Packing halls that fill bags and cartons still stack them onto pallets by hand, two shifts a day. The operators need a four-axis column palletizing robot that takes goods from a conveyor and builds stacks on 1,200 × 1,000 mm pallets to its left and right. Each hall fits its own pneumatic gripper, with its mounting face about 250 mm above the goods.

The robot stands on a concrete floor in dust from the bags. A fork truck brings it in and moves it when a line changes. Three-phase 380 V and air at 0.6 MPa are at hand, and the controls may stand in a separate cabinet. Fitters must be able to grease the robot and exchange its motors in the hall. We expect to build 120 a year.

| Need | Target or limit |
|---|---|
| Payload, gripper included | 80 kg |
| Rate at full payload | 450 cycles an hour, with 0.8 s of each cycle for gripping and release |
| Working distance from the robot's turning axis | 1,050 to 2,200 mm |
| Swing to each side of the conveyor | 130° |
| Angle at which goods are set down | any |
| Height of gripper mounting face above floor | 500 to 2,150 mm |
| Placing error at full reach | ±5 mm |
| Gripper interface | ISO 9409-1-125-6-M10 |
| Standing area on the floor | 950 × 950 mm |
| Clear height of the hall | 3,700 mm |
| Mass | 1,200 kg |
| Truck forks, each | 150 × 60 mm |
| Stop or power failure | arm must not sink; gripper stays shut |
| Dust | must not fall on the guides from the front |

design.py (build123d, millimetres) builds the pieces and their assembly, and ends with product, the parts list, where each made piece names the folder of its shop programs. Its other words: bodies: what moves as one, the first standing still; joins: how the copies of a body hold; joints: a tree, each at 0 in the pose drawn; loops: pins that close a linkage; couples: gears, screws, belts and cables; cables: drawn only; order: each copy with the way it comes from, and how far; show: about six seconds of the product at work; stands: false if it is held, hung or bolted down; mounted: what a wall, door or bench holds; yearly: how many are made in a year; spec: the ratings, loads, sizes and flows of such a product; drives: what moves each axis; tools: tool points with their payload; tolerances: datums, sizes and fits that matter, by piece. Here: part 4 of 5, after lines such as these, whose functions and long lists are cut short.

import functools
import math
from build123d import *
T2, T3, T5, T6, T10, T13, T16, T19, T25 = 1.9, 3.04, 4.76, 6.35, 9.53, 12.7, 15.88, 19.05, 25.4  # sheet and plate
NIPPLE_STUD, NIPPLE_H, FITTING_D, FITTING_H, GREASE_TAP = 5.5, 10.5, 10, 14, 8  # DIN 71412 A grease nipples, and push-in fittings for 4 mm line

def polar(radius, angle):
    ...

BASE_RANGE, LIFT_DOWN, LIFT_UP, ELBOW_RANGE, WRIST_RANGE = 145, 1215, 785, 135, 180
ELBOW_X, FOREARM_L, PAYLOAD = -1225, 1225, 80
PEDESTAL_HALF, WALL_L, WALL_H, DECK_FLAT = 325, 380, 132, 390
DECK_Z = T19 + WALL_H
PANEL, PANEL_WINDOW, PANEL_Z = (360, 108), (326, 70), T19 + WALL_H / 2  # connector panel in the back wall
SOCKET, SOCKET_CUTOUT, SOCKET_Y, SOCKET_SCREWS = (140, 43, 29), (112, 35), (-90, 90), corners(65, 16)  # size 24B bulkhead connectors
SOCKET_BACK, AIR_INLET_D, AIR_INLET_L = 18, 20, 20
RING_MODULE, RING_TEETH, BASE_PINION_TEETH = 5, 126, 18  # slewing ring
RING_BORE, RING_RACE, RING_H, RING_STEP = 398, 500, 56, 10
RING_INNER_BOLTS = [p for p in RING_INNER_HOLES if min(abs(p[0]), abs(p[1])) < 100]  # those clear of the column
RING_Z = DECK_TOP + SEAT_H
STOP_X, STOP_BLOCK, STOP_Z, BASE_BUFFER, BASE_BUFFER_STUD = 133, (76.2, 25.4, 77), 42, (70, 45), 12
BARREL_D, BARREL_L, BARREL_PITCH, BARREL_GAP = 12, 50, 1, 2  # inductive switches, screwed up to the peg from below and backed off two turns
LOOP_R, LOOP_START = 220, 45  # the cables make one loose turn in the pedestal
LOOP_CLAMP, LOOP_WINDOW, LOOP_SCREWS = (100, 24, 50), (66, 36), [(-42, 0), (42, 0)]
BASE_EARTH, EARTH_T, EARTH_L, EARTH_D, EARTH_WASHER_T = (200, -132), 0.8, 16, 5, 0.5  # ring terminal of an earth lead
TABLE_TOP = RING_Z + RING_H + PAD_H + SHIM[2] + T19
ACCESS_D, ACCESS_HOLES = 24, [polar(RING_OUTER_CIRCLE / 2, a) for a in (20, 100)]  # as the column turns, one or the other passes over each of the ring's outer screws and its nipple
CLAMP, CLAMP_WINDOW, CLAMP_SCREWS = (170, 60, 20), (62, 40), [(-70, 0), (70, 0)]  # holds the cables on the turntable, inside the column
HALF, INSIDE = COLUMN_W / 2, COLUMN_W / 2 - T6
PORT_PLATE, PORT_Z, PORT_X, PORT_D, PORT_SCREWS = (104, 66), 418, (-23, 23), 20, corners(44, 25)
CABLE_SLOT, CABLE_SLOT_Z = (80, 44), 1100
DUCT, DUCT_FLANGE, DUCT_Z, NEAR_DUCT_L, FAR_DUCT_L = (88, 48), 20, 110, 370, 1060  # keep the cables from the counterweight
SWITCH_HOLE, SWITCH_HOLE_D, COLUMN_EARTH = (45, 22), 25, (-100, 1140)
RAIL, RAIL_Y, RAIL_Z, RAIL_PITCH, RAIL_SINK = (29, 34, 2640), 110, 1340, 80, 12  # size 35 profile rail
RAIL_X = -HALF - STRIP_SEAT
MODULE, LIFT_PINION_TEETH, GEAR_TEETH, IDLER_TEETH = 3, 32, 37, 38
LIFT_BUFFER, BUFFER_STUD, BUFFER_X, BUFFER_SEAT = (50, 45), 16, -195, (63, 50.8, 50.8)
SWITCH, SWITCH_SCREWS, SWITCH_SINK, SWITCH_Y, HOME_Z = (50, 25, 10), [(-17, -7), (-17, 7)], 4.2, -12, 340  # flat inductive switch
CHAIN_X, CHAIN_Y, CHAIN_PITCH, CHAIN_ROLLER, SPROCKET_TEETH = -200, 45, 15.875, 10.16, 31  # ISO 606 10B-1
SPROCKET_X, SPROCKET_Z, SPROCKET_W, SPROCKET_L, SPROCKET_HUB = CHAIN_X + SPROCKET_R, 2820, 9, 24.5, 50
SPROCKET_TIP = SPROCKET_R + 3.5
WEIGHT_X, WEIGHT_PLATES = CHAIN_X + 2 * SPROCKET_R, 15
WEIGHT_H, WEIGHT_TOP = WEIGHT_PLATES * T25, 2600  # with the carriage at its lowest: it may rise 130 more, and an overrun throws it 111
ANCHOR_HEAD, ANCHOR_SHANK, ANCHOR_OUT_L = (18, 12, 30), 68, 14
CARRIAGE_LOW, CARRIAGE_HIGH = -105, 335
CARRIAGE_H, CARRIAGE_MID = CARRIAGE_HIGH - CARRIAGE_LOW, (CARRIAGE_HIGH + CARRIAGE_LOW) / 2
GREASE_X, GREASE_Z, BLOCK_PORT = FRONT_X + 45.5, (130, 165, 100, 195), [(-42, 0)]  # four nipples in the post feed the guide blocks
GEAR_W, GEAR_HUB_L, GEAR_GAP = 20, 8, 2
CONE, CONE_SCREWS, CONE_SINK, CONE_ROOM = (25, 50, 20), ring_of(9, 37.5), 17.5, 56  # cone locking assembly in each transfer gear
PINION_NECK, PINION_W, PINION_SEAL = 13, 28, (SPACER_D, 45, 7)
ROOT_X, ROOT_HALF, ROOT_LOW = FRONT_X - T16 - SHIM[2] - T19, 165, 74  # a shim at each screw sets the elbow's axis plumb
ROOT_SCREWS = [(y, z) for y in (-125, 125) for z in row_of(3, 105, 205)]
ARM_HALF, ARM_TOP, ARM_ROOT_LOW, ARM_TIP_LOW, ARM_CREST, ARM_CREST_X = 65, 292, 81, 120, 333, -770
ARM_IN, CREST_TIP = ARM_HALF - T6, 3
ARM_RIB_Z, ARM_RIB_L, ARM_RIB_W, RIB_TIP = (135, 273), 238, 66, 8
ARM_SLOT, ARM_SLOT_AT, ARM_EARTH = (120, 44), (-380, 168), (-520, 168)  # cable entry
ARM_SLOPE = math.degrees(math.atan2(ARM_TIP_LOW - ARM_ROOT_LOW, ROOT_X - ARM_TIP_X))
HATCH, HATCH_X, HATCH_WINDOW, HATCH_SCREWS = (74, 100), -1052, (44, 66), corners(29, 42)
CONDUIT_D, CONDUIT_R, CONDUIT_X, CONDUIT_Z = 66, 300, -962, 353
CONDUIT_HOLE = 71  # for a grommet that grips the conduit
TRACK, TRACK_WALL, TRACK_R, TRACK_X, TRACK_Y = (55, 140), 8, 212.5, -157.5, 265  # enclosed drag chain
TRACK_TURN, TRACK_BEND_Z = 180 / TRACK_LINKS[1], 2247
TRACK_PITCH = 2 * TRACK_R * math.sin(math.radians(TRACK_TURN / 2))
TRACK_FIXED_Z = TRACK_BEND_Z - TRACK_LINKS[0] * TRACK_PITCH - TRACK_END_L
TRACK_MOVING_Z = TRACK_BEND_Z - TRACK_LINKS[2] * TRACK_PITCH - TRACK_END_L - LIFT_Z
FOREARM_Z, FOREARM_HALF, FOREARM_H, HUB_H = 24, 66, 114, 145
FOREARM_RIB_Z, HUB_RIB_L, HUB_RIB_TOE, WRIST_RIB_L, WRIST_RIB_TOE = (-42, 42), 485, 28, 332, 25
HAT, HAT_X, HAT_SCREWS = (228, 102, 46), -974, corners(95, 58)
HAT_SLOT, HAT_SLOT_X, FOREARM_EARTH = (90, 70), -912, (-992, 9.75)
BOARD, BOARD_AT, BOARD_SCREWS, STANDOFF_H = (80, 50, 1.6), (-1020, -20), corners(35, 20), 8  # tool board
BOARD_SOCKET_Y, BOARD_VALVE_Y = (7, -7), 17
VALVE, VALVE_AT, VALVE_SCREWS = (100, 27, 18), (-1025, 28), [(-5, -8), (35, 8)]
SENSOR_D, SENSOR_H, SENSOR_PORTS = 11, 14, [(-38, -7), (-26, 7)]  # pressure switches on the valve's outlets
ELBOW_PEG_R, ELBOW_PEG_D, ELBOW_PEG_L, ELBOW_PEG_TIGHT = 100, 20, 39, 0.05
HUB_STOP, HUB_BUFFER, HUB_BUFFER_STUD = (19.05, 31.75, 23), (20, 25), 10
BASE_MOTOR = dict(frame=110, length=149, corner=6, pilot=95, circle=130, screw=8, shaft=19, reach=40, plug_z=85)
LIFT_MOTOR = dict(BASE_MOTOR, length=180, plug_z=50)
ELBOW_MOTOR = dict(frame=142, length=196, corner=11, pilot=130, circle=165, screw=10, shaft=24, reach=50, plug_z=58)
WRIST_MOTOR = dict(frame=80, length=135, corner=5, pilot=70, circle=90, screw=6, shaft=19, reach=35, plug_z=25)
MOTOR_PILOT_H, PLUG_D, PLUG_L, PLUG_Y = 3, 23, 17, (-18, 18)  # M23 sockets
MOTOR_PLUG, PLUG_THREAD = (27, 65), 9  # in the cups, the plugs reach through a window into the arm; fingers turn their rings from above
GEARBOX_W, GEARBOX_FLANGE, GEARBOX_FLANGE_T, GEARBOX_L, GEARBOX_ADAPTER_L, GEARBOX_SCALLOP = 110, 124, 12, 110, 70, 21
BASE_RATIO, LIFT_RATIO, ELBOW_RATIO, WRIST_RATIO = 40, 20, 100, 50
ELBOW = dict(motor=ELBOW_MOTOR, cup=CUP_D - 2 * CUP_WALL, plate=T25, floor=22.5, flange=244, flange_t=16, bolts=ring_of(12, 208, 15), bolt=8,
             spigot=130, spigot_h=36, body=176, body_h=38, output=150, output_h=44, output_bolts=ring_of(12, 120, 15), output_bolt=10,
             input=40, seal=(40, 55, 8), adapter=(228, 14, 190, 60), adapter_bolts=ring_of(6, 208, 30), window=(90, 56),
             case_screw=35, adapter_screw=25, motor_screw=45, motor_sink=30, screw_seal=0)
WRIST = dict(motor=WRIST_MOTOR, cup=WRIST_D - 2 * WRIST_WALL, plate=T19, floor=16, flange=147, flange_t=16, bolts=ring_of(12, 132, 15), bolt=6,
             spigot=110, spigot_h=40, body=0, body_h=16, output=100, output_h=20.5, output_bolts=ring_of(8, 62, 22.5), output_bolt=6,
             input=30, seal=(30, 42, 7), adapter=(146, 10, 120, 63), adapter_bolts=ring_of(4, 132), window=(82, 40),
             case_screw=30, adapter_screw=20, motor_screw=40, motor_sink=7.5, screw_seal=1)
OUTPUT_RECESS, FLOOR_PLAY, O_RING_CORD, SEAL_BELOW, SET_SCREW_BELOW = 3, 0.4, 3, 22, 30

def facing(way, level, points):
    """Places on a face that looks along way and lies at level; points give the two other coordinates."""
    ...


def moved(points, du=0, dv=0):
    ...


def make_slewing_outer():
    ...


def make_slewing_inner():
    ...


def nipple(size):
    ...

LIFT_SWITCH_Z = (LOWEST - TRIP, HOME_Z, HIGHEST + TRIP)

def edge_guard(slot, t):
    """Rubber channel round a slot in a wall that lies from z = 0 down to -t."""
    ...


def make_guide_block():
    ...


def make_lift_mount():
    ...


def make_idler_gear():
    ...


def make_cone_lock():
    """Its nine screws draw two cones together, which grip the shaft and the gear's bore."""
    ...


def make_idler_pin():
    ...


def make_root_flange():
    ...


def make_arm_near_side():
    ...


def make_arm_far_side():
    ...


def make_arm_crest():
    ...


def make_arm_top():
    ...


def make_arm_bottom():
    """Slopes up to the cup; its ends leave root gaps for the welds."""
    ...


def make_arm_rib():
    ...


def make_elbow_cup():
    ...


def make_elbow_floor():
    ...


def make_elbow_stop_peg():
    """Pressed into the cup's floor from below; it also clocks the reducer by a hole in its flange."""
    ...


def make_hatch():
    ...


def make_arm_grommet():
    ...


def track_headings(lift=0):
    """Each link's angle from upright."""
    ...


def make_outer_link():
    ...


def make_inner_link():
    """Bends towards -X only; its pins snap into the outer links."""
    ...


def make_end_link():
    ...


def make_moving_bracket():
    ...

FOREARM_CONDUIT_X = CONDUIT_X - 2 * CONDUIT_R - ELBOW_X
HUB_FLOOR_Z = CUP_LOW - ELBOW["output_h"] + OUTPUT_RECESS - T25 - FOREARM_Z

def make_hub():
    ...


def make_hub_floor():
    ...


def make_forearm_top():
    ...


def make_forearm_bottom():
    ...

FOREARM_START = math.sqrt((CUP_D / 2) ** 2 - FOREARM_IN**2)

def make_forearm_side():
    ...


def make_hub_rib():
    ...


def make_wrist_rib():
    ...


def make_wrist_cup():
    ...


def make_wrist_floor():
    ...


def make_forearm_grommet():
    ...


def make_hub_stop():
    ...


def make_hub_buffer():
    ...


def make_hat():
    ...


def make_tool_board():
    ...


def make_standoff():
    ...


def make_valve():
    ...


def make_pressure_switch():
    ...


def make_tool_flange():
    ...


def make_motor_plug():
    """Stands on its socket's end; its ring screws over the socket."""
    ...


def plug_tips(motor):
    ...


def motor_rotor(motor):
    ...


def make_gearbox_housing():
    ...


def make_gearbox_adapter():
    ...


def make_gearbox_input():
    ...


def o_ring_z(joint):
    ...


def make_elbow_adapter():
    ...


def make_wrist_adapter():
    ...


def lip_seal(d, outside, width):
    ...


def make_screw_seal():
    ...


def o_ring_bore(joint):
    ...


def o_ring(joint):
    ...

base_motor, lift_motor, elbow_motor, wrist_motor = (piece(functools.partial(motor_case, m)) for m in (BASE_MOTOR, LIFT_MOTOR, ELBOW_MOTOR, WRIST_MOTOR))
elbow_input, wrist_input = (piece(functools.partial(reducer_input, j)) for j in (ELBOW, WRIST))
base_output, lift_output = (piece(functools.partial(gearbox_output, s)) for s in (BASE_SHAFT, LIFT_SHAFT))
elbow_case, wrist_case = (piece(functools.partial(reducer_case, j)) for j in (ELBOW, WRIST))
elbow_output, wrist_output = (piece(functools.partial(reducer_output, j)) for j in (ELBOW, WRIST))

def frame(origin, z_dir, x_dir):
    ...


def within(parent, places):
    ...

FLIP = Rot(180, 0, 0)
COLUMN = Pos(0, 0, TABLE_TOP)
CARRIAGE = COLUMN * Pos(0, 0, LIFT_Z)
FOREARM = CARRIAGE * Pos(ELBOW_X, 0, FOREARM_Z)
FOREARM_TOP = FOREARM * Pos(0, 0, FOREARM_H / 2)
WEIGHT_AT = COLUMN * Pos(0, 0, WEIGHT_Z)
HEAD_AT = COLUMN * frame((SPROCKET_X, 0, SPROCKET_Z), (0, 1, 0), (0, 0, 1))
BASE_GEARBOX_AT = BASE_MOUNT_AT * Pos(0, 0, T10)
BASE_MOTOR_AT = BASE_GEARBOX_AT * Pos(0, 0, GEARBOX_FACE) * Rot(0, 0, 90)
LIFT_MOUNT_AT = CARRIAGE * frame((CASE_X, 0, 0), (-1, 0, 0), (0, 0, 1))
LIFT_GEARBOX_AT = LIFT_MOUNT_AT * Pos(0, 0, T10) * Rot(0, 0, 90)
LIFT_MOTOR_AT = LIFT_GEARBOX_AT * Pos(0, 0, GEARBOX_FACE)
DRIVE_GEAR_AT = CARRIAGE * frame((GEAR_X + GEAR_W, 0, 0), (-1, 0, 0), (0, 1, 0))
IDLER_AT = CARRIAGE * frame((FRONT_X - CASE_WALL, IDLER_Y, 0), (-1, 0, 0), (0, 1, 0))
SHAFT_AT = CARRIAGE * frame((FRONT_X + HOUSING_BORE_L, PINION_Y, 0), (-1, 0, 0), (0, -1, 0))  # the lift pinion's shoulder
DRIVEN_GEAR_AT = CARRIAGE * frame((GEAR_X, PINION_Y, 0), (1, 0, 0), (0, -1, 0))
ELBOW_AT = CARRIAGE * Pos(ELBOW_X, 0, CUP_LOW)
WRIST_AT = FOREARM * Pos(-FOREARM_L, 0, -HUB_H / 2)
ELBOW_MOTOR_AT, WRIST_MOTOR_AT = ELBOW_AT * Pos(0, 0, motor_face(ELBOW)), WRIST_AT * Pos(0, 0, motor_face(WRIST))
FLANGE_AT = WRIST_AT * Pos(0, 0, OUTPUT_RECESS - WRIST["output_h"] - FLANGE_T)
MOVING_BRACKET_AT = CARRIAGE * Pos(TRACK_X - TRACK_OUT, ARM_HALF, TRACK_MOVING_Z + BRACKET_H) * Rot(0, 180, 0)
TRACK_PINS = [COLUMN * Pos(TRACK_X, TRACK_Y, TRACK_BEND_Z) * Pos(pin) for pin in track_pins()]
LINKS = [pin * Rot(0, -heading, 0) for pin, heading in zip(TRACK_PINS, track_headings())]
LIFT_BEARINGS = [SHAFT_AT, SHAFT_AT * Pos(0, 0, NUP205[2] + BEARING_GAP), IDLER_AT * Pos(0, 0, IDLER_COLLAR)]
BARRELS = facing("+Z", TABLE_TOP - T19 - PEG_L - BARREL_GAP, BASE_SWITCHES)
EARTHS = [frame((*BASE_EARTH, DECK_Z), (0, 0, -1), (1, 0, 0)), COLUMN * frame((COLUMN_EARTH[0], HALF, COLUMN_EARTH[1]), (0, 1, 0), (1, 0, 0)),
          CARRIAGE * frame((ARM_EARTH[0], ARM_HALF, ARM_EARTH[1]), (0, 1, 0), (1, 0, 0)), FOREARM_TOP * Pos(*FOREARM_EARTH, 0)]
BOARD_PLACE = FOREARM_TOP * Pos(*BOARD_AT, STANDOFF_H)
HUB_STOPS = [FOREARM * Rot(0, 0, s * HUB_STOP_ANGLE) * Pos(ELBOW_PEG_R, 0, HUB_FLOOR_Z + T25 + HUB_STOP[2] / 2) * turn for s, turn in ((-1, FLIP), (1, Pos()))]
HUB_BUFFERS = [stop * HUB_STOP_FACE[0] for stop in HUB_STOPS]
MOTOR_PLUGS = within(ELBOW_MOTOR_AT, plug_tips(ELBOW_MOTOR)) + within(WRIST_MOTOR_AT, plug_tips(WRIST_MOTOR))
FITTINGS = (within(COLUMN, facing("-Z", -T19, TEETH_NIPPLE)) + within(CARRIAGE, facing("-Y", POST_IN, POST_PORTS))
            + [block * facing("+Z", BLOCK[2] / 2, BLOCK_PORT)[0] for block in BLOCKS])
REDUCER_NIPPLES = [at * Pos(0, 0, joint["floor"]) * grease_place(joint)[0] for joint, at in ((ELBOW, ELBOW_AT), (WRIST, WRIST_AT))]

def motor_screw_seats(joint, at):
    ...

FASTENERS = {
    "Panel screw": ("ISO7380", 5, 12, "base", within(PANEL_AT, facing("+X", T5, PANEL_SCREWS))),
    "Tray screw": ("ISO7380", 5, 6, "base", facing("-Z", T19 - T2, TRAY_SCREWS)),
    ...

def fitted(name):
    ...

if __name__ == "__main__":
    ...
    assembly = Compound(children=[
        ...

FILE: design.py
        *[p * Pos(0, 0, CONE_SINK) * FLIP * make_cone_lock() for p in (DRIVE_GEAR_AT, DRIVEN_GEAR_AT)],  # Cone lock
        IDLER_AT * make_idler_pin(),  # Idler pin-1
        IDLER_AT * Pos(0, 0, GEAR_GAP) * Rot(0, 0, 180 / IDLER_TEETH) * make_idler_gear(),  # Idler gear-1
        LIFT_MOUNT_AT * make_lift_mount(),  # Lift mount-1
        LIFT_GEARBOX_AT * make_gearbox_housing(),  # Lift gearbox housing-1
        LIFT_GEARBOX_AT * Pos(0, 0, GEARBOX_L) * make_gearbox_adapter(),  # Lift gearbox adapter-1
        LIFT_GEARBOX_AT * make_gearbox_input(),  # Lift gearbox input-1
        LIFT_GEARBOX_AT * lift_output(),  # Lift gearbox output-1
        LIFT_MOTOR_AT * lift_motor(),  # Lift motor-1
        LIFT_MOTOR_AT * motor_rotor(LIFT_MOTOR),  # Lift rotor-1

        CARRIAGE * Pos(ROOT_X, 0, 0) * make_root_flange(),  # Root flange-1
        CARRIAGE * Pos(ROOT_X, -ARM_HALF, 0) * make_arm_near_side(),  # Arm near side-1
        CARRIAGE * Pos(ROOT_X, ARM_IN, 0) * make_arm_far_side(),  # Arm far side-1
        CARRIAGE * Pos(ROOT_X, 0, ARM_TOP) * make_arm_top(),  # Arm top-1
        *[CARRIAGE * Pos(ROOT_X, s * (ARM_IN - T6 / 2), 0) * make_arm_crest() for s in (-1, 1)],  # Arm crest
        CARRIAGE * Pos(ROOT_X, 0, ARM_ROOT_LOW) * Rot(0, ARM_SLOPE, 0) * Pos(-0.35, 0, 0) * make_arm_bottom(),  # Arm bottom-1
        *[CARRIAGE * frame((ROOT_X, s * ARM_HALF, z), (0, 0, -s), (-1, 0, 0)) * make_arm_rib() for s in (-1, 1) for z in ARM_RIB_Z],  # Arm rib
        ELBOW_AT * make_elbow_cup(),  # Elbow cup-1
        ELBOW_AT * make_elbow_floor(),  # Elbow floor-1
        ELBOW_AT * Pos(ELBOW_PEG_R, 0, 0) * make_elbow_stop_peg(),  # Elbow stop peg-1
        CARRIAGE * Pos(HATCH_X, 0, ARM_TOP) * make_hatch(),  # Hatch-1
        CARRIAGE * Pos(CONDUIT_X, 0, ARM_TOP) * make_arm_grommet(),  # Arm grommet-1
        CARRIAGE * frame((ARM_SLOT_AT[0], ARM_HALF, ARM_SLOT_AT[1]), (0, 1, 0), (1, 0, 0)) * edge_guard(ARM_SLOT, T6),  # Arm edge guard-1
        MOVING_BRACKET_AT * make_moving_bracket(),  # Moving bracket-1
        ELBOW_AT * elbow_case(),  # Elbow reducer case-1
        ELBOW_AT * elbow_output(),  # Elbow reducer output-1
        ELBOW_AT * elbow_input(),  # Elbow reducer input-1
        ELBOW_AT * Pos(0, 0, o_ring_z(ELBOW)) * o_ring(ELBOW),  # Elbow O-ring-1
        ELBOW_AT * Pos(0, 0, ELBOW["floor"]) * make_elbow_adapter(),  # Elbow adapter-1
        ELBOW_MOTOR_AT * Pos(0, 0, -SEAL_BELOW) * lip_seal(*ELBOW["seal"]),  # Elbow seal-1
        ELBOW_MOTOR_AT * elbow_motor(),  # Elbow motor-1
        ELBOW_MOTOR_AT * motor_rotor(ELBOW_MOTOR),  # Elbow rotor-1

        FOREARM * Pos(0, 0, -HUB_H / 2) * make_hub(),  # Hub-1
        FOREARM * Pos(0, 0, HUB_FLOOR_Z) * make_hub_floor(),  # Hub floor-1
        *[p * make_hub_stop() for p in HUB_STOPS],  # Hub stop
        *[p * make_hub_buffer() for p in HUB_BUFFERS],  # Hub buffer
        FOREARM_TOP * make_forearm_top(),  # Forearm top-1
        FOREARM * Pos(0, 0, -FOREARM_H / 2) * make_forearm_bottom(),  # Forearm bottom-1
        *[FOREARM * Pos(-FOREARM_START, s * (FOREARM_HALF - T5 / 2), 0) * make_forearm_side() for s in (-1, 1)],  # Forearm side
        *[FOREARM * frame((0, 0, z), (0, 0, -s), (-1, 0, 0)) * make_hub_rib() for s in (-1, 1) for z in FOREARM_RIB_Z],  # Hub rib
        *[FOREARM * frame((-FOREARM_L, 0, z), (0, 0, s), (1, 0, 0)) * make_wrist_rib() for s in (-1, 1) for z in FOREARM_RIB_Z],  # Wrist rib
        WRIST_AT * make_wrist_cup(),  # Wrist cup-1
        WRIST_AT * make_wrist_floor(),  # Wrist floor-1
        FOREARM_TOP * Pos(HAT_X, 0, 0) * make_hat(),  # Hat-1
        FOREARM_TOP * Pos(FOREARM_CONDUIT_X, 0, 0) * make_forearm_grommet(),  # Forearm grommet-1
        FOREARM_TOP * Pos(HAT_SLOT_X, 0, 0) * edge_guard(HAT_SLOT, T5),  # Forearm edge guard-1
        *[FOREARM_TOP * p * make_standoff() for p in facing("+Z", 0, moved(BOARD_SCREWS, *BOARD_AT))],  # Standoff
        BOARD_PLACE * make_tool_board(),  # Tool board-1
        FOREARM_TOP * Pos(*VALVE_AT, 0) * make_valve(),  # Gripper valve-1
        *[FOREARM_TOP * p * make_pressure_switch() for p in facing("+Z", VALVE[2], moved(SENSOR_PORTS, *VALVE_AT))],  # Pressure switch
        WRIST_AT * wrist_case(),  # Wrist reducer case-1
        WRIST_AT * wrist_output(),  # Wrist reducer output-1
        WRIST_AT * wrist_input(),  # Wrist reducer input-1
        WRIST_AT * Pos(0, 0, o_ring_z(WRIST)) * o_ring(WRIST),  # Wrist O-ring-1
        WRIST_AT * Pos(0, 0, WRIST["floor"]) * make_wrist_adapter(),  # Wrist adapter-1
        WRIST_MOTOR_AT * Pos(0, 0, -SEAL_BELOW) * lip_seal(*WRIST["seal"]),  # Wrist seal-1
        *[p * make_screw_seal() for p in motor_screw_seats(WRIST, WRIST_AT)],  # Screw seal
        WRIST_MOTOR_AT * wrist_motor(),  # Wrist motor-1
        WRIST_MOTOR_AT * motor_rotor(WRIST_MOTOR),  # Wrist rotor-1
        *[p * make_motor_plug() for p in MOTOR_PLUGS],  # Motor plug
        *[p * nipple(8) for p in REDUCER_NIPPLES],  # Reducer nipple
        FLANGE_AT * make_tool_flange(),  # Tool flange-1

        *fitted("Panel screw"),  # Panel screw
        *fitted("Tray screw"),  # Tray screw
        *fitted("Socket screw"),  # Socket screw
        *fitted("Loop clamp screw"),  # Loop clamp screw
        *fitted("Base earth screw"),  # Base earth screw
        *fitted("Column earth screw"),  # Column earth screw
        *fitted("Arm earth screw"),  # Arm earth screw
        *fitted("Forearm earth screw"),  # Forearm earth screw
        *fitted("Outer ring screw"),  # Outer ring screw
        *fitted("Inner ring screw"),  # Inner ring screw
        *fitted("Pad dowel"),  # Pad dowel
        *fitted("Clamp screw"),  # Clamp screw
        *fitted("Hand cover screw"),  # Hand cover screw
        *fitted("Round skirt screw"),  # Round skirt screw
        *fitted("Shelf skirt screw"),  # Shelf skirt screw
        *fitted("Base mount screw"),  # Base mount screw
        *fitted("Base gearbox screw"),  # Base gearbox screw
        *fitted("Base motor screw"),  # Base motor screw
        *fitted("Base set screw"),  # Base set screw
        *fitted("Base pinion screw"),  # Base pinion screw
        *fitted("Sleeve screw"),  # Sleeve screw
        *fitted("Port screw"),  # Port screw
        *fitted("Rail screw"),  # Rail screw
        *fitted("Rack screw"),  # Rack screw
        *fitted("Lift switch screw"),  # Lift switch screw
        *fitted("Head screw"),  # Head screw
        *fitted("Cap screw"),  # Cap screw
        *fitted("Foot screw"),  # Foot screw
        *fitted("Cover screw"),  # Cover screw
        *fitted("Splice screw"),  # Splice screw
        *fitted("Fixed bracket screw"),  # Fixed bracket screw
        *fitted("Fixed end screw"),  # Fixed end screw
        *fitted("Tie rod"),  # Tie rod
        *fitted("Tie nut"),  # Tie nut
        *fitted("Shoe washer"),  # Shoe washer
        *fitted("Shoe screw"),  # Shoe screw
        *fitted("Weight anchor nut"),  # Weight anchor nut
        *fitted("Carriage anchor nut"),  # Carriage anchor nut
        *fitted("Block screw"),  # Block screw
        *fitted("Inner plate screw"),  # Inner plate screw
        *fitted("Slider screw"),  # Slider screw
        *fitted("Side plate screw"),  # Side plate screw
        *fitted("Front plate screw"),  # Front plate screw
        *fitted("Case screw"),  # Case screw
        *fitted("Long lid screw"),  # Long lid screw
        *fitted("Lid screw"),  # Lid screw
        *fitted("Housing screw"),  # Housing screw
        *fitted("Housing dowel"),  # Housing dowel
        *fitted("Lift mount screw"),  # Lift mount screw
        *fitted("Lift gearbox screw"),  # Lift gearbox screw
        *fitted("Lift motor screw"),  # Lift motor screw
        *fitted("Lift set screw"),  # Lift set screw
        *fitted("Jack bar screw"),  # Jack bar screw
        *fitted("Jack screw"),  # Jack screw
        *fitted("Jack lock nut"),  # Jack lock nut
        *fitted("Side dowel"),  # Side dowel
        *fitted("Case dowel"),  # Case dowel
        *fitted("Guard screw"),  # Guard screw
        *fitted("Root screw"),  # Root screw
        *fitted("Root dowel"),  # Root dowel
        *fitted("Hatch screw"),  # Hatch screw
        *fitted("Moving bracket screw"),  # Moving bracket screw
        *fitted("Moving end screw"),  # Moving end screw
        *fitted("Elbow case screw"),  # Elbow case screw
        *fitted("Elbow adapter screw"),  # Elbow adapter screw
        *fitted("Elbow motor screw"),  # Elbow motor screw
        *fitted("Elbow set screw"),  # Elbow set screw
        *fitted("Elbow grease plug"),  # Elbow grease plug
        *fitted("Hub screw"),  # Hub screw
        *fitted("Hat screw"),  # Hat screw
        *fitted("Board screw"),  # Board screw
        *fitted("Valve screw"),  # Valve screw
        *fitted("Wrist case screw"),  # Wrist case screw
        *fitted("Wrist adapter screw"),  # Wrist adapter screw
        *fitted("Wrist motor screw"),  # Wrist motor screw
        *fitted("Wrist set screw"),  # Wrist set screw
        *fitted("Wrist grease plug"),  # Wrist grease plug
        *fitted("Flange screw"),  # Flange screw
        *fitted("Flange dowel"),  # Flange dowel
    ])


# ================================================================ product
def copies(name, count=None, first=1):
    return [f"{name}-{k}" for k in range(first, first + (count or len(FASTENERS[name][4])))]


def one(*names):
    return [f"{name}-1" for name in names]


def point(place, *local):
    return [round(v, 3) for v in (place * Pos(*local)).position]


def made(name, material, finish):
    return {name: {"folder": name.lower().replace(" ", "_"), "material": material, "finish": finish}}


def family(material, finish, *names):
    return {k: v for name in names for k, v in made(name, material, finish).items()}


def bought(name, finish, grams, part=None, stud=None, sockets=(), **more):
    """A bought part, with the tapped holes of its model, its threaded stud (size, length, pitch) and its threaded sockets."""
    threads = [{"male": False, "d": h["d"], "pitch": h["pitch"], "from": list(h["at"]), "to": list(Vector(h["at"]) + Vector(h["along"]) * h["depth"])}
               for h in (part.holes if part else ()) if h["kind"] == "tap"]
    if stud:
        threads.append({"male": True, "d": stud[0], "pitch": stud[2], "from": [0, 0, 0], "to": [0, 0, -stud[1]]})
    threads += [{"male": True, "d": PLUG_D, "pitch": 1, "from": point(tip, 0, 0, -PLUG_L), "to": point(tip)} for tip in sockets]
    return {"bought": name, "finish": finish, "grams": grams, **({"threads": threads} if threads else {}), **more}


S235, S355, ALUMINIUM, GEAR_STEEL, C45 = "mild steel S235", "structural steel S355", "aluminium 6061-T6", "case-hardening steel 16MnCr5", "steel C45"
WHITE, DARK, COVER_GREY, MOTOR_GREY, YELLOW = "#f4f4f2 paint", "#4c4f52 paint", "#666a6e paint", "#7f878f paint", "#e8dc6a paint"
SLEWING_RING = f"four-point ball slewing ring, sealed, external gear module {RING_MODULE}, {RING_TEETH} teeth, bore {RING_BORE}"
DRAG_CHAIN = "enclosed drag chain 55 x 140, bend radius 212, polyamide, with end brackets that have M6 inserts and strain-relief combs"
GUIDE = f"profile rail guide size 35, rail {RAIL[2]} with two sealed blocks"
# The motors are face mounted, with tapped flanges.
MOTORS = {"Base": "AC servo motor 110 frame 220 V 1.5 kW 3000 rpm (5000 at most) 4.8 N m with 24 V 10 N m brake and 23-bit absolute encoder",
          "Lift": "AC servo motor 110 frame 220 V 1.5 kW 3000 rpm 4.8 N m with 24 V 15 N m brake and 23-bit absolute encoder",
          "Elbow": "AC servo motor 142 frame 220 V 1.5 kW 2000 rpm 7.16 N m with 24 V 16 N m brake and 23-bit absolute encoder",
          "Wrist": "AC servo motor 80 frame 220 V 750 W 3000 rpm 2.39 N m with 23-bit absolute encoder"}
GEARBOXES = {"Base": f"planetary gearbox size 120, {BASE_RATIO}:1, 450 N m peak, long keyed shaft 32 on taper rollers for 10 kN, with motor adapter",
             "Lift": f"planetary gearbox size 120, {LIFT_RATIO}:1, 400 N m peak, short plain shaft 25 on taper rollers for 6 kN, with motor adapter"}
REDUCERS = {"Elbow": f"cycloidal reducer {ELBOW_RATIO}:1, 780 N m, with angular-contact main bearings", "Wrist": f"cycloidal reducer {WRIST_RATIO}:1, 165 N m, with angular-contact main bearings"}

PIECES = {
    **family(S235, DARK, "Floor plate", "Pedestal wall", "Pedestal back", "Pedestal corner", "Tray", "Tray tab", "Deck", "Mount pad", "Base mount", "Lift mount", "Gear lid", "Jack bar", "Hatch", "Hat"),
    **family(S355, DARK, "Ring seat", "Stop block"),
    **family(S235, COVER_GREY, "Connector panel", "Port plate", "Lower cover", "Upper cover", "Cover top", "Cover splice", "Cover foot", "Cap"),
    **made("Fork sleeve", S355, COVER_GREY),
    **family(S355, WHITE, "Turntable", "Stop peg", "Column", "Root flange", "Arm near side", "Arm far side", "Arm top", "Arm bottom", "Arm crest", "Arm rib", "Elbow cup", "Elbow floor",
             "Hub", "Hub floor", "Forearm top", "Forearm bottom", "Forearm side", "Hub rib", "Wrist rib", "Wrist cup", "Wrist floor"),
    **family(S235, WHITE, "Ring pad", "Round skirt", "Shelf skirt", "Shelf floor", "Sleeve backing", "Gusset", "Lock pad", "Strap eye", "Near strip", "Far strip", "Buffer seat",
             "Near duct", "Far duct", "Hand cover", "Front plate", "Fixed bracket", "Moving bracket", "Hub stop"),
    **family(S235, "zinc steel", "Inner plate", "Cheek", "Post", "Side plate", "Lug"),
    **made("Elbow stop peg", S355, "blackened steel"),
    **made("Rack", C45, "steel"),
    **family(S235, "black paint", "Weight plate", "Weight end"),
    **family(GEAR_STEEL, "steel", "Base pinion", "Transfer gear", "Idler gear", "Lift pinion"),
    **family(C45, "blackened steel", "Sprocket shaft", "Idler pin", "Gear spacer", "Inner spacer", "Outer spacer", "End washer", "Tool flange"),
    **family(S235, "blackened steel", "Pinion housing"),
    **family(ALUMINIUM, "aluminium", "Near head plate", "Far head plate", "Pinion guard", "Elbow adapter", "Wrist adapter"),
    **made("Gear case", ALUMINIUM, DARK),
    **family("acetal (POM)", "white plastic", "Guide shoe", "Cover slider"),
    **made("Tool board", "FR4", "green plastic"),
    "Power socket": bought("heavy-duty bulkhead connector size 24B, keyed, modular, 24 poles 830 V 40 A", "grey paint", 380),
    "Signal socket": bought("heavy-duty bulkhead connector size 24B, keyed, 64 poles 50 V 10 A", "grey paint", 380),
    "Air inlet": bought("bulkhead push-in union M16 x 1.5 for 10 mm hose", "nickel", 45, stud=(16, SOCKET_BACK, 1.5), material="brass"),
    "Air inlet nut": {"bought": "ISO4035 M16x1.5"},
    "Non-return valve": bought("non-return valve with push-button vent on its outlet side, plug-in stem 10 and push-in port for 10 mm hose", "nickel", 90, material="brass"),
    "Base buffer": bought("polyurethane buffer {} x {} with M10 stud, 300 J".format(*BASE_BUFFER), "black rubber", 260, stud=(10, BASE_BUFFER_STUD, 1.5)),
    "Hub buffer": bought("polyurethane buffer {} x {} with M6 stud".format(*HUB_BUFFER), "black rubber", 14, stud=(6, HUB_BUFFER_STUD, 1)),
    "Shim": bought("slotted machinery shim 50 x 50 for M12, in a set of 0.1 to 2 mm", "steel", 16, material="stainless steel 304"),
    "Grease nipple": bought("grease nipple DIN 71412 A M6", "zinc steel", 3, stud=(6, NIPPLE_STUD, 1)),
    "Reducer nipple": bought("grease nipple DIN 71412 A M8 x 1.25", "zinc steel", 4, stud=(8, NIPPLE_STUD, 1.25)),
    "Line fitting": bought("push-in fitting M6 for 4 mm grease line", "nickel", 6, stud=(6, NIPPLE_STUD, 1), material="brass"),
    "Access plug": bought(f"push-in rubber blanking plug for a hole of {ACCESS_D}", "white rubber", 10, material="rubber"),
    "Lid seal": bought("self-adhesive foam strip 3 x 9.5, oil-proof", "black rubber", 1, material="foam"),
    "Pinion seal": bought("rotary shaft lip seal {} x {} x {}, NBR".format(*PINION_SEAL), "black rubber", 9, material="rubber NBR"),
    "Motor plug": bought("keyed servo cable plug M23, with screw ring", "nickel", 75, make_motor_plug()),
    "Base switch": bought("inductive proximity switch M12 x 1, 24 V PNP, 4 mm range", "nickel", 30, stud=(BARREL_D, BARREL_L, BARREL_PITCH), material="brass"),
    "Switch nut": {"bought": "ISO4035 M12x1"},
    "Lift switch": bought("flat inductive proximity switch 24 V PNP, 5 mm range", "orange plastic", 45),
    "Earth washer": bought("toothed lock washer DIN 6797 A M4", "zinc steel", 0.13),
    "Earth terminal": bought("crimp ring terminal M4 for 4 mm2 earth wire", "nickel", 2, material="copper"),
    "Slewing outer ring": bought(SLEWING_RING, "steel", 35500, make_slewing_outer()),
    "Slewing inner ring": bought(SLEWING_RING, "steel", 23000, make_slewing_inner()),
    "Lift buffer": bought("polyurethane buffer {} x {} with M10 stud, 230 J".format(*LIFT_BUFFER), "black rubber", 150, stud=(10, BUFFER_STUD, 1.5)),
    "Grommet": bought("rubber grommet 20 x 11", "black rubber", 3, material="rubber"),
    "Switch grommet": bought("push-in rubber grommet 25 x 16", "black rubber", 3, material="rubber"),
    **{f"{link} edge guard": bought("rubber edge grommet for a slot {} x {}".format(*slot), "black rubber", 12, material="rubber")
       for link, slot in (("Column", CABLE_SLOT), ("Arm", ARM_SLOT), ("Forearm", HAT_SLOT))},
    "Screw seal": bought("bonded sealing washer M6, 6.7 x 10 x 1", "zinc steel", 0.3),
    "Rail": bought(GUIDE, "steel", 16650),
    "Guide block": bought(GUIDE, "steel", 1450, make_guide_block()),
    **{name: bought(DRAG_CHAIN, "#5c6064 plastic", grams, link(), material="PA6-GF30")
       for name, link, grams in (("End link", make_end_link, 380), ("Inner link", make_inner_link, 170), ("Outer link", make_outer_link, 290))},
    **{f"{link} grommet": bought(f"rubber conduit grommet {CONDUIT_HOLE} x {CONDUIT_D} for {t} mm plate", "grey rubber", 15, material="rubber") for link, t in (("Arm", 6), ("Forearm", 5))},
    "Sprocket": bought(f"chain sprocket 10B-1, {SPROCKET_TEETH} hardened teeth, keyed bore 20", "blackened steel", 1500),
    "Sprocket key": bought("parallel key DIN 6885 A 6 x 6 x 20", "steel", 5),
    "Cone lock": bought("keyless locking assembly 25 x 50 x 20, clamp with nine M6 screws, 380 N m", "blackened steel", 250),

    "Chain anchor": bought("chain anchor bolt M12 for 10B-1 roller chain", "zinc steel", 80, stud=(12, ANCHOR_SHANK, 1.75)),
    **{f"Head bearing {ring}": {"bought": "BEARING 6204"} for ring in ("inner", "outer")},
    **{f"Lift bearing {ring}": bought("cylindrical roller bearing NUP 205, 25 x 52 x 15, static rating 27 kN", "steel", 70) for ring in ("inner", "outer")},
    **{f"{axis} motor": bought(MOTORS[axis], MOTOR_GREY, grams, case(), sockets=sockets) for axis, case, sockets, grams in (
        ("Base", base_motor, (), 5000), ("Lift", lift_motor, (), 5600), ("Elbow", elbow_motor, plug_tips(ELBOW_MOTOR), 8900), ("Wrist", wrist_motor, plug_tips(WRIST_MOTOR), 2100))},
    **{f"{axis} rotor": bought(MOTORS[axis], "steel", grams) for axis, grams in (("Base", 1500), ("Lift", 1700), ("Elbow", 2600), ("Wrist", 700))},
    **{k: v for axis, output in (("Base", base_output), ("Lift", lift_output)) for k, v in {
        f"{axis} gearbox housing": bought(GEARBOXES[axis], YELLOW, 3900, make_gearbox_housing()),
        f"{axis} gearbox adapter": bought(GEARBOXES[axis], "black paint", 1400),
        f"{axis} gearbox input": bought(GEARBOXES[axis], "steel", 450, make_gearbox_input()),
        f"{axis} gearbox output": bought(GEARBOXES[axis], "steel", 2600, output())}.items()},
    **{k: v for axis, joint, case, output, shaft, grams in (("Elbow", ELBOW, elbow_case, elbow_output, elbow_input, (6200, 7200, 400)),
                                                             ("Wrist", WRIST, wrist_case, wrist_output, wrist_input, (2000, 2500, 200))) for k, v in {
        f"{axis} reducer case": bought(REDUCERS[axis], "blackened steel", grams[0], case()),
        f"{axis} reducer output": bought(REDUCERS[axis], "steel", grams[1], output()),
        f"{axis} reducer input": bought(REDUCERS[axis], "steel", grams[2], shaft()),
        f"{axis} O-ring": {"bought": f"ORING {o_ring_bore(joint)}x{O_RING_CORD}", "material": "rubber NBR"},
        f"{axis} seal": bought("rotary shaft lip seal {} x {} x {}, NBR".format(*joint["seal"]), "black rubber", 12, material="rubber NBR")}.items()},
    "Standoff": bought("hexagon standoff M3 x 8, male and female", "brass", 2, make_standoff(), stud=(3, 6, 0.5)),
    "Gripper valve": bought("5/2 solenoid valve 24 V 2.5 W with push-in ports", "aluminium", 130, make_valve()),
    "Pressure switch": bought("miniature pressure switch 24 V PNP, 0 to 1 MPa, M5", "black plastic", 8, stud=(5, 4.5, 0.8)),
    "Loop clamp": bought("split cable clamp, polyamide with a rubber insert, for a bundle 66 x 36", "black plastic", 90, material="PA6"),
    "Cable clamp": bought("split cable clamp, polyamide with a rubber insert, for a bundle 62 x 40", "black plastic", 190, material="PA6"),
    **{name: {"bought": f"{standard} {'' if standard == 'ISO2338' else 'M'}{d}" + (f"x{length}" if length else "")} for name, (standard, d, length, *_) in FASTENERS.items()},
}

# ---------------------------------------------------------------- weldments
PEDESTAL_PLATES = copies("Pedestal wall", 3) + one("Pedestal back")
TUBE_FITTINGS = one("Near strip", "Far strip", "Buffer seat", "Near duct", "Far duct", "Strap eye") + copies("Lock pad", 2) + copies("Sleeve backing", 4)
COLUMN_WELDMENT = one("Turntable", "Stop peg", "Column") + copies("Gusset", 4) + TUBE_FITTINGS
ARM_SIDES, ARM_FLATS = one("Arm near side", "Arm far side"), one("Arm top", "Arm bottom")
ARM_WELDMENT = one("Root flange", "Elbow cup", "Elbow floor") + ARM_SIDES + ARM_FLATS + copies("Arm rib", 4) + copies("Arm crest", 2)
FOREARM_SIDES, FOREARM_FLATS = copies("Forearm side", 2), one("Forearm top", "Forearm bottom")
FOREARM_WELDMENT = one("Hub", "Hub floor", "Wrist cup", "Wrist floor") + FOREARM_SIDES + FOREARM_FLATS + copies("Hub rib", 4) + copies("Wrist rib", 4) + copies("Hub stop", 2)


def joined(kind, these, those):
    return [[a, b, kind] for a in these for b in those]


JOINS = [  # MAG fillet and corner welds; the cups' floors are groove welded, and the far duct is plug welded through the column
    *joined("weld", PEDESTAL_PLATES + copies("Pedestal corner", 4), one("Floor plate", "Deck")),
    *joined("weld", one("Ring seat", "Stop block"), one("Deck")),
    *joined("weld", copies("Tray tab", 4), one("Floor plate")), ["Shelf floor-1", "Shelf skirt-1", "weld"],
    *joined("weld", one("Stop peg", "Column") + copies("Gusset", 4), one("Turntable")),
    *joined("weld", TUBE_FITTINGS + copies("Gusset", 4), one("Column")),
    *joined("weld", one("Cover splice", "Cover top"), one("Upper cover")),
    *joined("weld", copies("Arm crest", 2), one("Arm top", "Root flange")),
    *joined("weld", ARM_SIDES, ARM_FLATS),
    *joined("weld", ARM_SIDES + ARM_FLATS, one("Root flange", "Elbow cup")),
    *joined("weld", copies("Arm rib", 2), [ARM_SIDES[0], "Root flange-1"]),
    *joined("weld", copies("Arm rib", 2, 3), [ARM_SIDES[1], "Root flange-1"]),
    *joined("weld", FOREARM_SIDES, FOREARM_FLATS),
    *joined("weld", FOREARM_SIDES + FOREARM_FLATS, one("Hub", "Wrist cup")),
    *[j for k, side in enumerate(FOREARM_SIDES) for ribs, tube in (("Hub rib", "Hub-1"), ("Wrist rib", "Wrist cup-1")) for j in joined("weld", copies(ribs, 2, 1 + 2 * k), [side, tube])],
    ["Elbow floor-1", "Elbow cup-1", "weld"], ["Hub floor-1", "Hub-1", "weld"], ["Wrist floor-1", "Wrist cup-1", "weld"],
    *joined("weld", copies("Hub stop", 2), one("Hub floor")),
    *joined("clamp", ["Cone lock-1"], ["Transfer gear-1", "Lift gearbox output-1"]), *joined("clamp", ["Cone lock-2"], ["Transfer gear-2", "Lift pinion-1"]),
    *joined("press", copies("Pad dowel"), one("Ring pad")), ["Elbow stop peg-1", "Elbow floor-1", "press"],
    ["Pinion seal-1", "Pinion housing-1", "press"], ["Lid seal-1", "Gear lid-1", "glue"],
    *joined("press", copies("Head bearing inner", 2), one("Sprocket shaft")),
    *joined("press", copies("Lift bearing inner", 2), one("Lift pinion")),
    ["Lift bearing outer-3", "Idler gear-1", "press"], ["Idler pin-1", "Gear case-1", "press"],
    *joined("press", copies("Housing dowel"), one("Pinion housing")),
    *joined("press", copies("Root dowel") + copies("Side dowel", 2), one("Front plate")),
    *joined("press", copies("Side dowel", 2, 3), one("Cheek")), *joined("press", copies("Case dowel"), one("Post")),
    ["Flange dowel-1", "Wrist reducer output-1", "press"],
    ["Elbow seal-1", "Elbow adapter-1", "press"], ["Wrist seal-1", "Wrist adapter-1", "press"],
    *joined("snap", copies("Grommet", 2), one("Port plate")), *joined("snap", copies("Access plug", 2), one("Turntable")),
    ["Arm grommet-1", "Arm top-1", "snap"], ["Forearm grommet-1", "Forearm top-1", "snap"],
    ["Non-return valve-1", "Air inlet-1", "snap"],
    *joined("snap", one("Column edge guard", "Switch grommet"), one("Column")),
    ["Arm edge guard-1", "Arm far side-1", "snap"], ["Forearm edge guard-1", "Forearm top-1", "snap"],
]

# ---------------------------------------------------------------- what moves as one
LINK_COPIES = [f"{'Outer' if k % 2 else 'Inner'} link-{k // 2 + 1}" for k in range(len(LINKS))]
LINK_BODIES = [f"chain link {k + 1}" for k in range(len(LINKS))]
TABLE_SHIMS, ROOT_SHIMS = copies("Shim", len(RING_INNER_BOLTS)), copies("Shim", len(ROOT_SCREWS), len(RING_INNER_BOLTS) + 1)
BODIES = {
    "base": [],
    "column": COLUMN_WELDMENT + one("Slewing inner ring", "Ring pad", "Hand cover", "Cover splice", "Line fitting", "Cable clamp", "Round skirt", "Shelf skirt", "Shelf floor", "Port plate", "Lower cover", "Upper cover", "Cover top", "Cap", "Rack", "Fixed bracket", "End link",
                                    "Mount pad", "Base mount", "Base gearbox housing", "Base gearbox adapter", "Base motor", "Near head plate", "Far head plate", "Column edge guard", "Switch grommet")
    + copies("Lift buffer", 2) + copies("Fork sleeve", 4) + copies("Grommet", 2) + copies("Rail", 2) + copies("Lift switch", 3) + copies("Head bearing outer", 2) + ["Earth terminal-2", "Earth washer-2", "Grease nipple-2"]
    + copies("Cover foot", 2) + copies("Access plug", 2) + TABLE_SHIMS,
    "base pinion": one("Base pinion", "Base gearbox output", "End washer"),
    "base rotor": one("Base rotor", "Base gearbox input"),
    "carriage": ARM_WELDMENT + copies("Guide block", 4) + copies("Lug", 2) + copies("Chain anchor", 2) + copies("Lift bearing outer", 2) + ["Lift bearing inner-3", "Gear spacer-2", "End link-2", "Earth terminal-3", "Earth washer-3"]
    + ROOT_SHIMS + copies("Cover slider", 8) + copies("Grease nipple", 7, 3) + copies("Line fitting", 8, 2) + copies("Motor plug", 2) + one("Pinion seal", "Lid seal", "Elbow stop peg", "Reducer nipple")
    + one("Inner plate", "Cheek", "Post", "Side plate", "Front plate", "Gear case", "Gear lid", "Jack bar", "Pinion housing", "Pinion guard", "Outer spacer", "Idler pin", "Lift mount", "Lift gearbox housing",
          "Lift gearbox adapter", "Lift motor", "Hatch", "Arm grommet", "Arm edge guard", "Moving bracket", "Elbow reducer case", "Elbow O-ring", "Elbow adapter", "Elbow seal", "Elbow motor"),
    "lift pinion": one("Lift pinion", "Inner spacer", "Gear spacer") + copies("Lift bearing inner", 2) + ["Transfer gear-2", "Cone lock-2"],
    "idler": ["Idler gear-1", "Lift bearing outer-3"],
    "drive gear": ["Transfer gear-1", "Lift gearbox output-1", "Cone lock-1"],
    "lift rotor": one("Lift rotor", "Lift gearbox input"),
    "counterweight": copies("Weight end", 2) + copies("Weight plate", WEIGHT_PLATES - 2) + copies("Guide shoe", 8) + copies("Chain anchor", 2, 3),
    "sprockets": one("Sprocket shaft") + copies("Sprocket", 2) + copies("Sprocket key", 2) + copies("Head bearing inner", 2),
    "forearm": FOREARM_WELDMENT + copies("Standoff", 4) + copies("Pressure switch", 2) + copies("Screw seal", 4) + copies("Hub buffer", 2) + copies("Motor plug", 2, 3) + ["Earth terminal-4", "Earth washer-4", "Reducer nipple-2"]
    + one("Elbow reducer output", "Forearm grommet", "Forearm edge guard", "Hat", "Tool board", "Gripper valve", "Wrist reducer case", "Wrist O-ring", "Wrist adapter", "Wrist seal", "Wrist motor"),
    "elbow rotor": one("Elbow rotor", "Elbow reducer input"),
    "flange": one("Tool flange", "Wrist reducer output"),
    "wrist rotor": one("Wrist rotor", "Wrist reducer input"),
    **{body: [copy] for body, copy in zip(LINK_BODIES, LINK_COPIES)},
}
for _name, (*_, _body, _places) in FASTENERS.items():
    BODIES[_body] += copies(_name)

X, Y, Z = [1, 0, 0], [0, 1, 0], [0, 0, 1]
FRONT, NEAR, DOWN = [-1, 0, 0], [0, -1, 0], [0, 0, -1]


def hinge(name, on, moves, place, axis, limit=None):
    return {"name": name, "type": "hinge", "on": on, "moves": moves, "at": point(place), "axis": axis, **({"range": [-limit, limit]} if limit else {})}


def track_bends(lift=0):
    """The angle at each pin of the drag chain."""
    headings = track_headings(lift)
    return [b - a for a, b in zip([0, *headings], headings)]


JOINTS = [
    hinge("base", "base", "column", Pos(0, 0, RING_Z + RING_H / 2), Z, BASE_RANGE),
    {"name": "lift", "type": "slide", "on": "column", "moves": "carriage", "at": point(CARRIAGE, RAIL_X, 0, CARRIAGE_MID), "axis": Z, "range": [-LIFT_DOWN, LIFT_UP]},
    hinge("elbow", "carriage", "forearm", ELBOW_AT, Z, ELBOW_RANGE),
    hinge("wrist", "forearm", "flange", WRIST_AT, Z, WRIST_RANGE),
    hinge("base pinion", "column", "base pinion", BASE_GEARBOX_AT, Z),
    hinge("base rotor", "column", "base rotor", BASE_MOTOR_AT, Z),
    hinge("lift pinion", "carriage", "lift pinion", SHAFT_AT, X),
    hinge("idler", "carriage", "idler", LIFT_BEARINGS[2], X),
    hinge("drive gear", "carriage", "drive gear", LIFT_GEARBOX_AT, X),
    hinge("lift rotor", "carriage", "lift rotor", LIFT_MOTOR_AT, X),
    {"name": "counterweight", "type": "slide", "on": "column", "moves": "counterweight", "at": point(WEIGHT_AT, 0, 0, WEIGHT_H / 2), "axis": Z, "range": [-LIFT_UP, LIFT_DOWN]},
    hinge("sprockets", "column", "sprockets", HEAD_AT, Y),
    hinge("elbow rotor", "carriage", "elbow rotor", ELBOW_MOTOR_AT, Z),
    hinge("wrist rotor", "forearm", "wrist rotor", WRIST_MOTOR_AT, Z),
    *[{**hinge(link, on, link, pin, NEAR), "range": [round(-bend - 3, 2), round(TRACK_TURN + 1 - bend, 2)]}
      for on, link, pin, bend in zip(["column", *LINK_BODIES], LINK_BODIES, TRACK_PINS, track_bends())],
]
LIFT_PINION_R = MODULE * LIFT_PINION_TEETH / 2
COUPLES = [
    {"follows": "base pinion", "drive": "base", "ratio": RING_TEETH / BASE_PINION_TEETH, "between": one("Base pinion", "Slewing outer ring")},
    {"follows": "base rotor", "drive": "base pinion", "ratio": BASE_RATIO, "between": one("Base gearbox input", "Base gearbox output"), "unit": True},
    {"follows": "lift pinion", "drive": "lift", "ratio": math.degrees(1 / LIFT_PINION_R), "between": one("Lift pinion", "Rack")},
    {"follows": "idler", "drive": "lift pinion", "ratio": -GEAR_TEETH / IDLER_TEETH, "between": ["Idler gear-1", "Transfer gear-2"]},
    {"follows": "drive gear", "drive": "idler", "ratio": -IDLER_TEETH / GEAR_TEETH, "between": ["Transfer gear-1", "Idler gear-1"]},
    {"follows": "lift rotor", "drive": "drive gear", "ratio": LIFT_RATIO, "between": one("Lift gearbox input", "Lift gearbox output"), "unit": True},
    {"follows": "counterweight", "drive": "lift", "ratio": -1, "cable": True},
    {"follows": "elbow rotor", "drive": "elbow", "ratio": ELBOW_RATIO, "between": one("Elbow reducer input", "Elbow reducer output"), "unit": True},
    {"follows": "wrist rotor", "drive": "wrist", "ratio": WRIST_RATIO, "between": one("Wrist reducer input", "Wrist reducer output"), "unit": True},
]
# Motor torque times ratio, less 10 to 16% for the gearing; peaks as the gearboxes allow. The base has its rated torque up to 64 degrees a second; its top speed takes 4670 rpm.
# With full payload the lift holds 1500 N beyond its counterweight; its brake holds 6250 N, twice the loaded arm without the chains.
DRIVES = [
    {"joint": "base", "by": one("Base motor", "Base rotor"), "rated": 1200, "peak": 2800, "speed": 100, "brake": True},
    {"joint": "lift", "by": one("Lift motor", "Lift rotor"), "rated": 1800, "peak": 5000, "speed": 750, "brake": True},
    {"joint": "elbow", "by": one("Elbow motor", "Elbow rotor"), "rated": 600, "peak": 1600, "speed": 120, "brake": True},
    {"joint": "wrist", "by": one("Wrist motor", "Wrist rotor"), "rated": 100, "peak": 280, "speed": 200},
]

# ---------------------------------------------------------------- cables
# The control cabinet (3 x 380 V, 5 kW; controller, safety controller, four servo drives with braking resistors, 24 V supply, breakers, contactors) is left out.
# Stop buttons, guard door and limit switches give a category 1 stop (IEC 60204-1): the drives brake at peak torque, and after 0.8 s the safety controller
# cuts their torque and contactors and drops the brakes. If the power fails the brakes drop at once, and the drives short the windings, which stops the wrist too.
# Stretched out with full payload, the base (930 kg m2, 2800 N m) halts from full speed in 33 degrees and 0.65 s, and the elbow (175 kg m2, 1600 N m) in 19 degrees.
# The safety controller holds each axis under the speed from which it can halt within its range: the base from its slow-down switches on, the elbow by its encoder.
# Each drive has a 16 A breaker, and trips on its motor's overload.
#   Rail                               Source                    Load                              Cable
#   220 V, 6 A rated, 18 A peak        base drive, 1.5 kW        base motor                        base power, 4 x 1.5 mm2
#   220 V, 6 A rated, 18 A peak        lift drive, 1.5 kW        lift motor                        lift power, 4 x 1.5 mm2
#   220 V, 7.5 A rated, 22 A peak      elbow drive, 1.5 kW       elbow motor                       elbow power, 4 x 1.5 mm2
#   24 V, 0.9 A each                   three safety relays       base, lift and elbow brakes       each power cable, 2 x 0.75 mm2
#   220 V, 4 A rated, 12 A peak        wrist drive, 750 W        wrist motor                       wrist power, 4 x 0.75 mm2
#   5 V, 0.15 A each                   each drive's feedback     four absolute encoders            encoder, 3 shielded pairs
#   24 V, 10 mA each                   safety inputs 1 to 7      home, slow-down, limit switches   switch leads, 3 x 0.25 mm2
#   24 V, 0.5 A                        24 V supply, output 1     tool board, valve, two switches   tool signals, 5 x 0.34 mm2
#   air, 0.6 MPa                       filter and regulator      gripper valve                     hose, 10 mm, by the non-return valve
#   earth                              cabinet's earth bar       base, column, both arms           a lead of 4 mm2 each
# Each power cable's fourth core earths its motor. The valve's spring shuts the gripper, so that a stop doesn't drop the load;
# the gripper is the user's, and brings its own two hoses to the valve's outlets under the hat's open end.
LANE, BEND = 12, 60
_tail = Pos(0, 0, MOTOR_PLUG[1] - PLUG_THREAD)
PLUG_TIPS = {"base": within(BASE_MOTOR_AT, plug_tips(BASE_MOTOR)), "lift": within(LIFT_MOTOR_AT, plug_tips(LIFT_MOTOR)),
             "elbow": [plug * _tail for plug in MOTOR_PLUGS[:2]], "wrist": [plug * _tail for plug in MOTOR_PLUGS[2:]]}
FRAMES = {"base": Pos(), "column": COLUMN, "carriage": CARRIAGE, "forearm": FOREARM, "counterweight": WEIGHT_AT}


def station(body, at, heading, side=Y):
    """A place on a cable's way; the lanes of a bundle lie along side and across it."""
    return body, FRAMES[body] * frame(at, heading, side)


def via(body, at, heading):
    return [body, point(FRAMES[body], *at), [round(v, 3) for v in Vector(heading).normalized()]]


def along(stations, u=0, v=0):
    return [[body, point(place, u * LANE, v * LANE, 0), [round(c, 3) for c in Plane(place).z_dir]] for body, place in stations]


def plugged(body, tip):
    return along([(body, tip * FLIP)])


def cable(d, finish, *legs):
    return {"d": d, "finish": finish, "through": [p for leg in legs for p in leg]}


def from_socket(y, u, v):
    """From the back of the panel, round the loop, to the column's foot."""
    across = [round_the_axis(10, LOOP_R + 10, LOOP_Z)] if y < 0 else []
    return along([station("base", (PANEL_BACK, y, PANEL_Z), FRONT)], *((u, v) if y else ())) + along(across + LOOP, u, v)


def round_the_axis(angle, radius, z, slope=0):
    return station("base", (*polar(radius, angle), z), (*polar(1, angle + 90), slope), (*polar(1, angle), 0))


def arch(u=0, v=0):
    """Over the elbow, inside the conduit."""
    up, lean = polar(CONDUIT_R, 45), polar(1, 45)
    top = FOREARM_Z - CONDUIT_Z
    return along([station("carriage", (CONDUIT_X, 0, ARM_TOP - 20), Z, FRONT), station("carriage", (CONDUIT_X, 0, CONDUIT_Z), Z, FRONT),
                  station("carriage", (CONDUIT_X - CONDUIT_R + up[0], 0, CONDUIT_Z + up[1]), (-lean[1], 0, lean[0]), (-lean[0], 0, -lean[1])),
                  station("forearm", (FOREARM_CONDUIT_X + CONDUIT_R - up[0], 0, up[1] - top), (-lean[1], 0, -lean[0]), (lean[0], 0, -lean[1])),
                  station("forearm", (FOREARM_CONDUIT_X, 0, -top), DOWN, X), station("forearm", (FOREARM_CONDUIT_X, 0, FOREARM_H / 2 - 20), DOWN, X)], u, v)


PANEL_BACK, LOOP_Z, LOOP_LOW = PEDESTAL_HALF + T5 - SOCKET_BACK, DECK_Z - LOOP_CLAMP[2] / 2 + 3, 45
LOOP = [round_the_axis(LOOP_START - 4, LOOP_R, LOOP_Z), round_the_axis(LOOP_START + 4, LOOP_R, LOOP_Z), round_the_axis(115, LOOP_R, 95, -0.17), round_the_axis(190, LOOP_R, 55, -0.07),
        round_the_axis(270, LOOP_R, LOOP_LOW), station("base", (170, -40, LOOP_LOW), Y, X), station("base", (85, 130, LOOP_LOW), FRONT), station("base", (0, 55, LOOP_LOW + 10), (0, -1, 0.3), FRONT),
        station("column", (0, 0, -T19 - 60), Z, FRONT), station("column", (0, 0, CLAMP[2]), Z, FRONT)]
MOVING_X, ARM_WAY = TRACK_X - TRACK_R, ARM_SLOT_AT[1]
DUCT_Y, FOOT_BEND, SLOT_BEND, SLOT_WAY = INSIDE - DUCT[1] / 2, 45, 36, CABLE_SLOT_Z + 4
UP_THE_DUCT = [station("column", at, way, FRONT) for at, way in (
    ((0, FOOT_BEND, CLAMP[2] + FOOT_BEND), Y), ((0, DUCT_Y - FOOT_BEND, CLAMP[2] + FOOT_BEND), Y), ((0, DUCT_Y, CLAMP[2] + 2 * FOOT_BEND), Z),
    ((0, DUCT_Y, SLOT_WAY - SLOT_BEND), Z), ((0, DUCT_Y + SLOT_BEND, SLOT_WAY), Y))]
UP_THE_COLUMN = [
    *UP_THE_DUCT, station("column", (0, TRACK_Y - BEND, SLOT_WAY), Y, FRONT), station("column", (0, TRACK_Y, SLOT_WAY + BEND), Z, FRONT),
    station("column", ((TRACK_X + TRACK_R) / 2, TRACK_Y, (SLOT_WAY + BEND + TRACK_FIXED_Z) / 2), (1, 0, 3), (-3, 3, 1)), station("column", (TRACK_X + TRACK_R, TRACK_Y, TRACK_FIXED_Z), Z),
    *[(body, link * frame((0, 0, TRACK_PITCH / 2), Z, Y)) for body, link in zip(LINK_BODIES, LINKS)], station("carriage", (MOVING_X, TRACK_Y, TRACK_MOVING_Z + 25), DOWN)]
ALONG_THE_ARM = [station("carriage", (MOVING_X, TRACK_Y - BEND, ARM_WAY), NEAR, DOWN), station("carriage", (MOVING_X, BEND, ARM_WAY), NEAR, DOWN),
                 station("carriage", (MOVING_X - BEND, 0, ARM_WAY), FRONT, DOWN), station("carriage", (CONDUIT_X + BEND + 10, 0, ARM_TOP - 20 - BEND - 10), FRONT, DOWN)]
ALONG_THE_FOREARM = [station("forearm", (x, 0, FOREARM_H / 2 - 20 - BEND), FRONT, DOWN) for x in (FOREARM_CONDUIT_X - BEND, HAT_SLOT_X + 110)]


def to_carriage(y, u, v):
    return from_socket(y, u, v) + along(UP_THE_COLUMN, u, v)


def to_forearm(y, u, v):
    return to_carriage(y, u, v) + along(ALONG_THE_ARM, u, v) + arch(u + 0.5, v) + along(ALONG_THE_FOREARM, u + 0.5, v)


def base_motor_cable(y, v, k):
    x, inside, tip = PORT_X[k], INSIDE - 34, PLUG_TIPS["base"][1 - k]
    low = tip.position.Z - TABLE_TOP
    return from_socket(y, -2, v) + [via("column", ((x + 2 * LANE) / 2, -inside / 2, CLAMP[2] + FOOT_BEND - v * LANE), (x - 2 * LANE, -inside / 2, 0)), via("column", (x, -inside, DUCT_Z + 10), Z),
                                    via("column", (x, -inside, PORT_Z - 34), Z), via("column", (x, -inside - 34, PORT_Z), NEAR), via("column", (x, -HALF - 8, PORT_Z), NEAR),
                                    via("column", (x, (tip.position.Y - HALF) / 2, (PORT_Z + low) / 2), DOWN)] + plugged("column", tip)


def lift_motor_cable(y, v, k):
    return to_carriage(y, 2, v) + [via("carriage", (MOVING_X + v * LANE - 70, TRACK_Y - 40, 70 + v * LANE), (-2, -2, -2))] + plugged("carriage", PLUG_TIPS["lift"][k])


def elbow_motor_cable(y, v, k):
    tip = PLUG_TIPS["elbow"][k]
    return to_carriage(y, 1, v) + along(ALONG_THE_ARM, 1, v) + [via("carriage", (CONDUIT_X - 10, tip.position.Y, ARM_TOP - 20 - BEND - 10 - LANE), FRONT)] + plugged("carriage", tip)


def wrist_motor_cable(y, v, k):
    tip = PLUG_TIPS["wrist"][k]
    at = (FOREARM.inverse() * tip).position
    return to_forearm(y, 0, v) + [via("forearm", (at.X + 20, at.Y, at.Z), FRONT)] + plugged("forearm", tip)


def through_hat_slot(y, end):
    return [via("forearm", (HAT_SLOT_X, y, FOREARM_H / 2 - 20), (-1, 0, 1.5)), via("forearm", end, FRONT)]


def base_switch_lead(k):
    (x, y, _), tail = point(BARRELS[k]), point(BARRELS[k], 0, 0, -BARREL_L)
    z = PANEL_Z + (k - 1.5) * 6
    return [via("base", (PANEL_BACK, SIGNAL - 3.5 * LANE, z), FRONT), via("base", (x + 30, y, z + 5), FRONT), via("base", tail, Z)]


def lift_switch_lead(k):
    y, z, x, level = SWITCH_HOLE[0] + (k - 1) * 5, SWITCH_HOLE[1], -HALF - SWITCH[2] / 2, LIFT_SWITCH_Z[k]
    rise = [via("column", (x - 8, y, z + 15), Z)] + ([via("column", (x, y, z + 50), Z), via("column", (x, y, level - 35), Z)] if k else [])
    return from_socket(SIGNAL, (k - 1) / 2, 1.3) + [via("column", (-40, -1.3 * LANE, CLAMP[2] + 20 + 5 * k), FRONT), via("column", (-HALF + T6 + 20, y, z), FRONT), via("column", (-HALF + 2, y, z), FRONT),
                                                    *rise, via("column", (x, SWITCH_Y + SWITCH[0] / 2, level), NEAR)]


def earth_leads():
    ends = [[[body, point(earth, EARTH_L, 0, EARTH_D / 2 + 0.2), FRONT]] for body, earth in zip(FRAMES, EARTHS)]
    yield [via("base", (PANEL_BACK, BASE_EARTH[1], PANEL_Z), FRONT), *ends[0]]
    yield from_socket(POWER, 2, 1.3) + along(UP_THE_DUCT, 2.8, 0) + [via("column", (-2.8 * LANE - 20, HALF + 26, CABLE_SLOT_Z + 20), (-1, 0, 1)), *ends[1]]
    yield from_socket(POWER, -1.2, 1.3) + along(UP_THE_COLUMN, -2, 0.5) + [via("carriage", (MOVING_X - 45, TRACK_Y - 100, ARM_WAY), (-1, -2, 0)), *ends[2]]
    yield (from_socket(POWER, 1.2, 1.3) + along(UP_THE_COLUMN, -2, -0.5) + along(ALONG_THE_ARM, 0, -1.4) + arch(0, -1.4) + along(ALONG_THE_FOREARM, 0, -1.4)
           + through_hat_slot(FOREARM_EARTH[1], (HAT_SLOT_X - 38, FOREARM_EARTH[1], FOREARM_H / 2 + 7)) + ends[3])


def roller_chain(y):
    eye = ANCHOR_OUT_L + ANCHOR_HEAD[2]
    wrap = [via("column", (SPROCKET_X - x, y, SPROCKET_Z + z), (z, 0, x)) for x, z in (polar(SPROCKET_TIP + CHAIN_ROLLER / 2 + 0.3, a) for a in (0, 90, 180))]
    return [via("carriage", (CHAIN_X, y, CARRIAGE_HIGH + eye), Z), *wrap, via("counterweight", (WEIGHT_X, y, WEIGHT_H + eye), DOWN)]


def sensor_lead(k):
    """From a socket at the board's front edge, round to a pressure switch."""
    x, y, z = BOARD_AT[0] - BOARD[0] / 2, BOARD_AT[1] + BOARD_SOCKET_Y[k], BOARD_TOP + 3
    (to_x, to_y), to_z = moved(SENSOR_PORTS, *VALVE_AT)[k], VALVE_TOP + SENSOR_H - 5
    return [via("forearm", (x + 4, y, z), FRONT), via("forearm", (x - 4, y, z), FRONT), via("forearm", (x - 20 - 6 * k, (y + to_y) / 2, (z + to_z) / 2), (0, 3, 1)), via("forearm", (to_x - SENSOR_D / 2, to_y, to_z), X)]


def grease_line(k):
    """From the post to a guide block."""
    post, block = (fitting * Pos(0, 0, FITTING_H - 5) for fitting in FITTINGS[1 + k::4])
    run = [via("carriage", (GREASE_X, 25 - RAIL_Y, GREASE_Z[k]), NEAR)] if block.position.Y < 0 else []
    return along([("carriage", post)]) + run + plugged("carriage", block)


POWER, SIGNAL = SOCKET_Y
BOARD_EDGE, VALVE_TOP = BOARD_AT[0] + BOARD[0] / 2, FOREARM_H / 2 + VALVE[2]
BOARD_TOP = FOREARM_H / 2 + STANDOFF_H + BOARD[2]
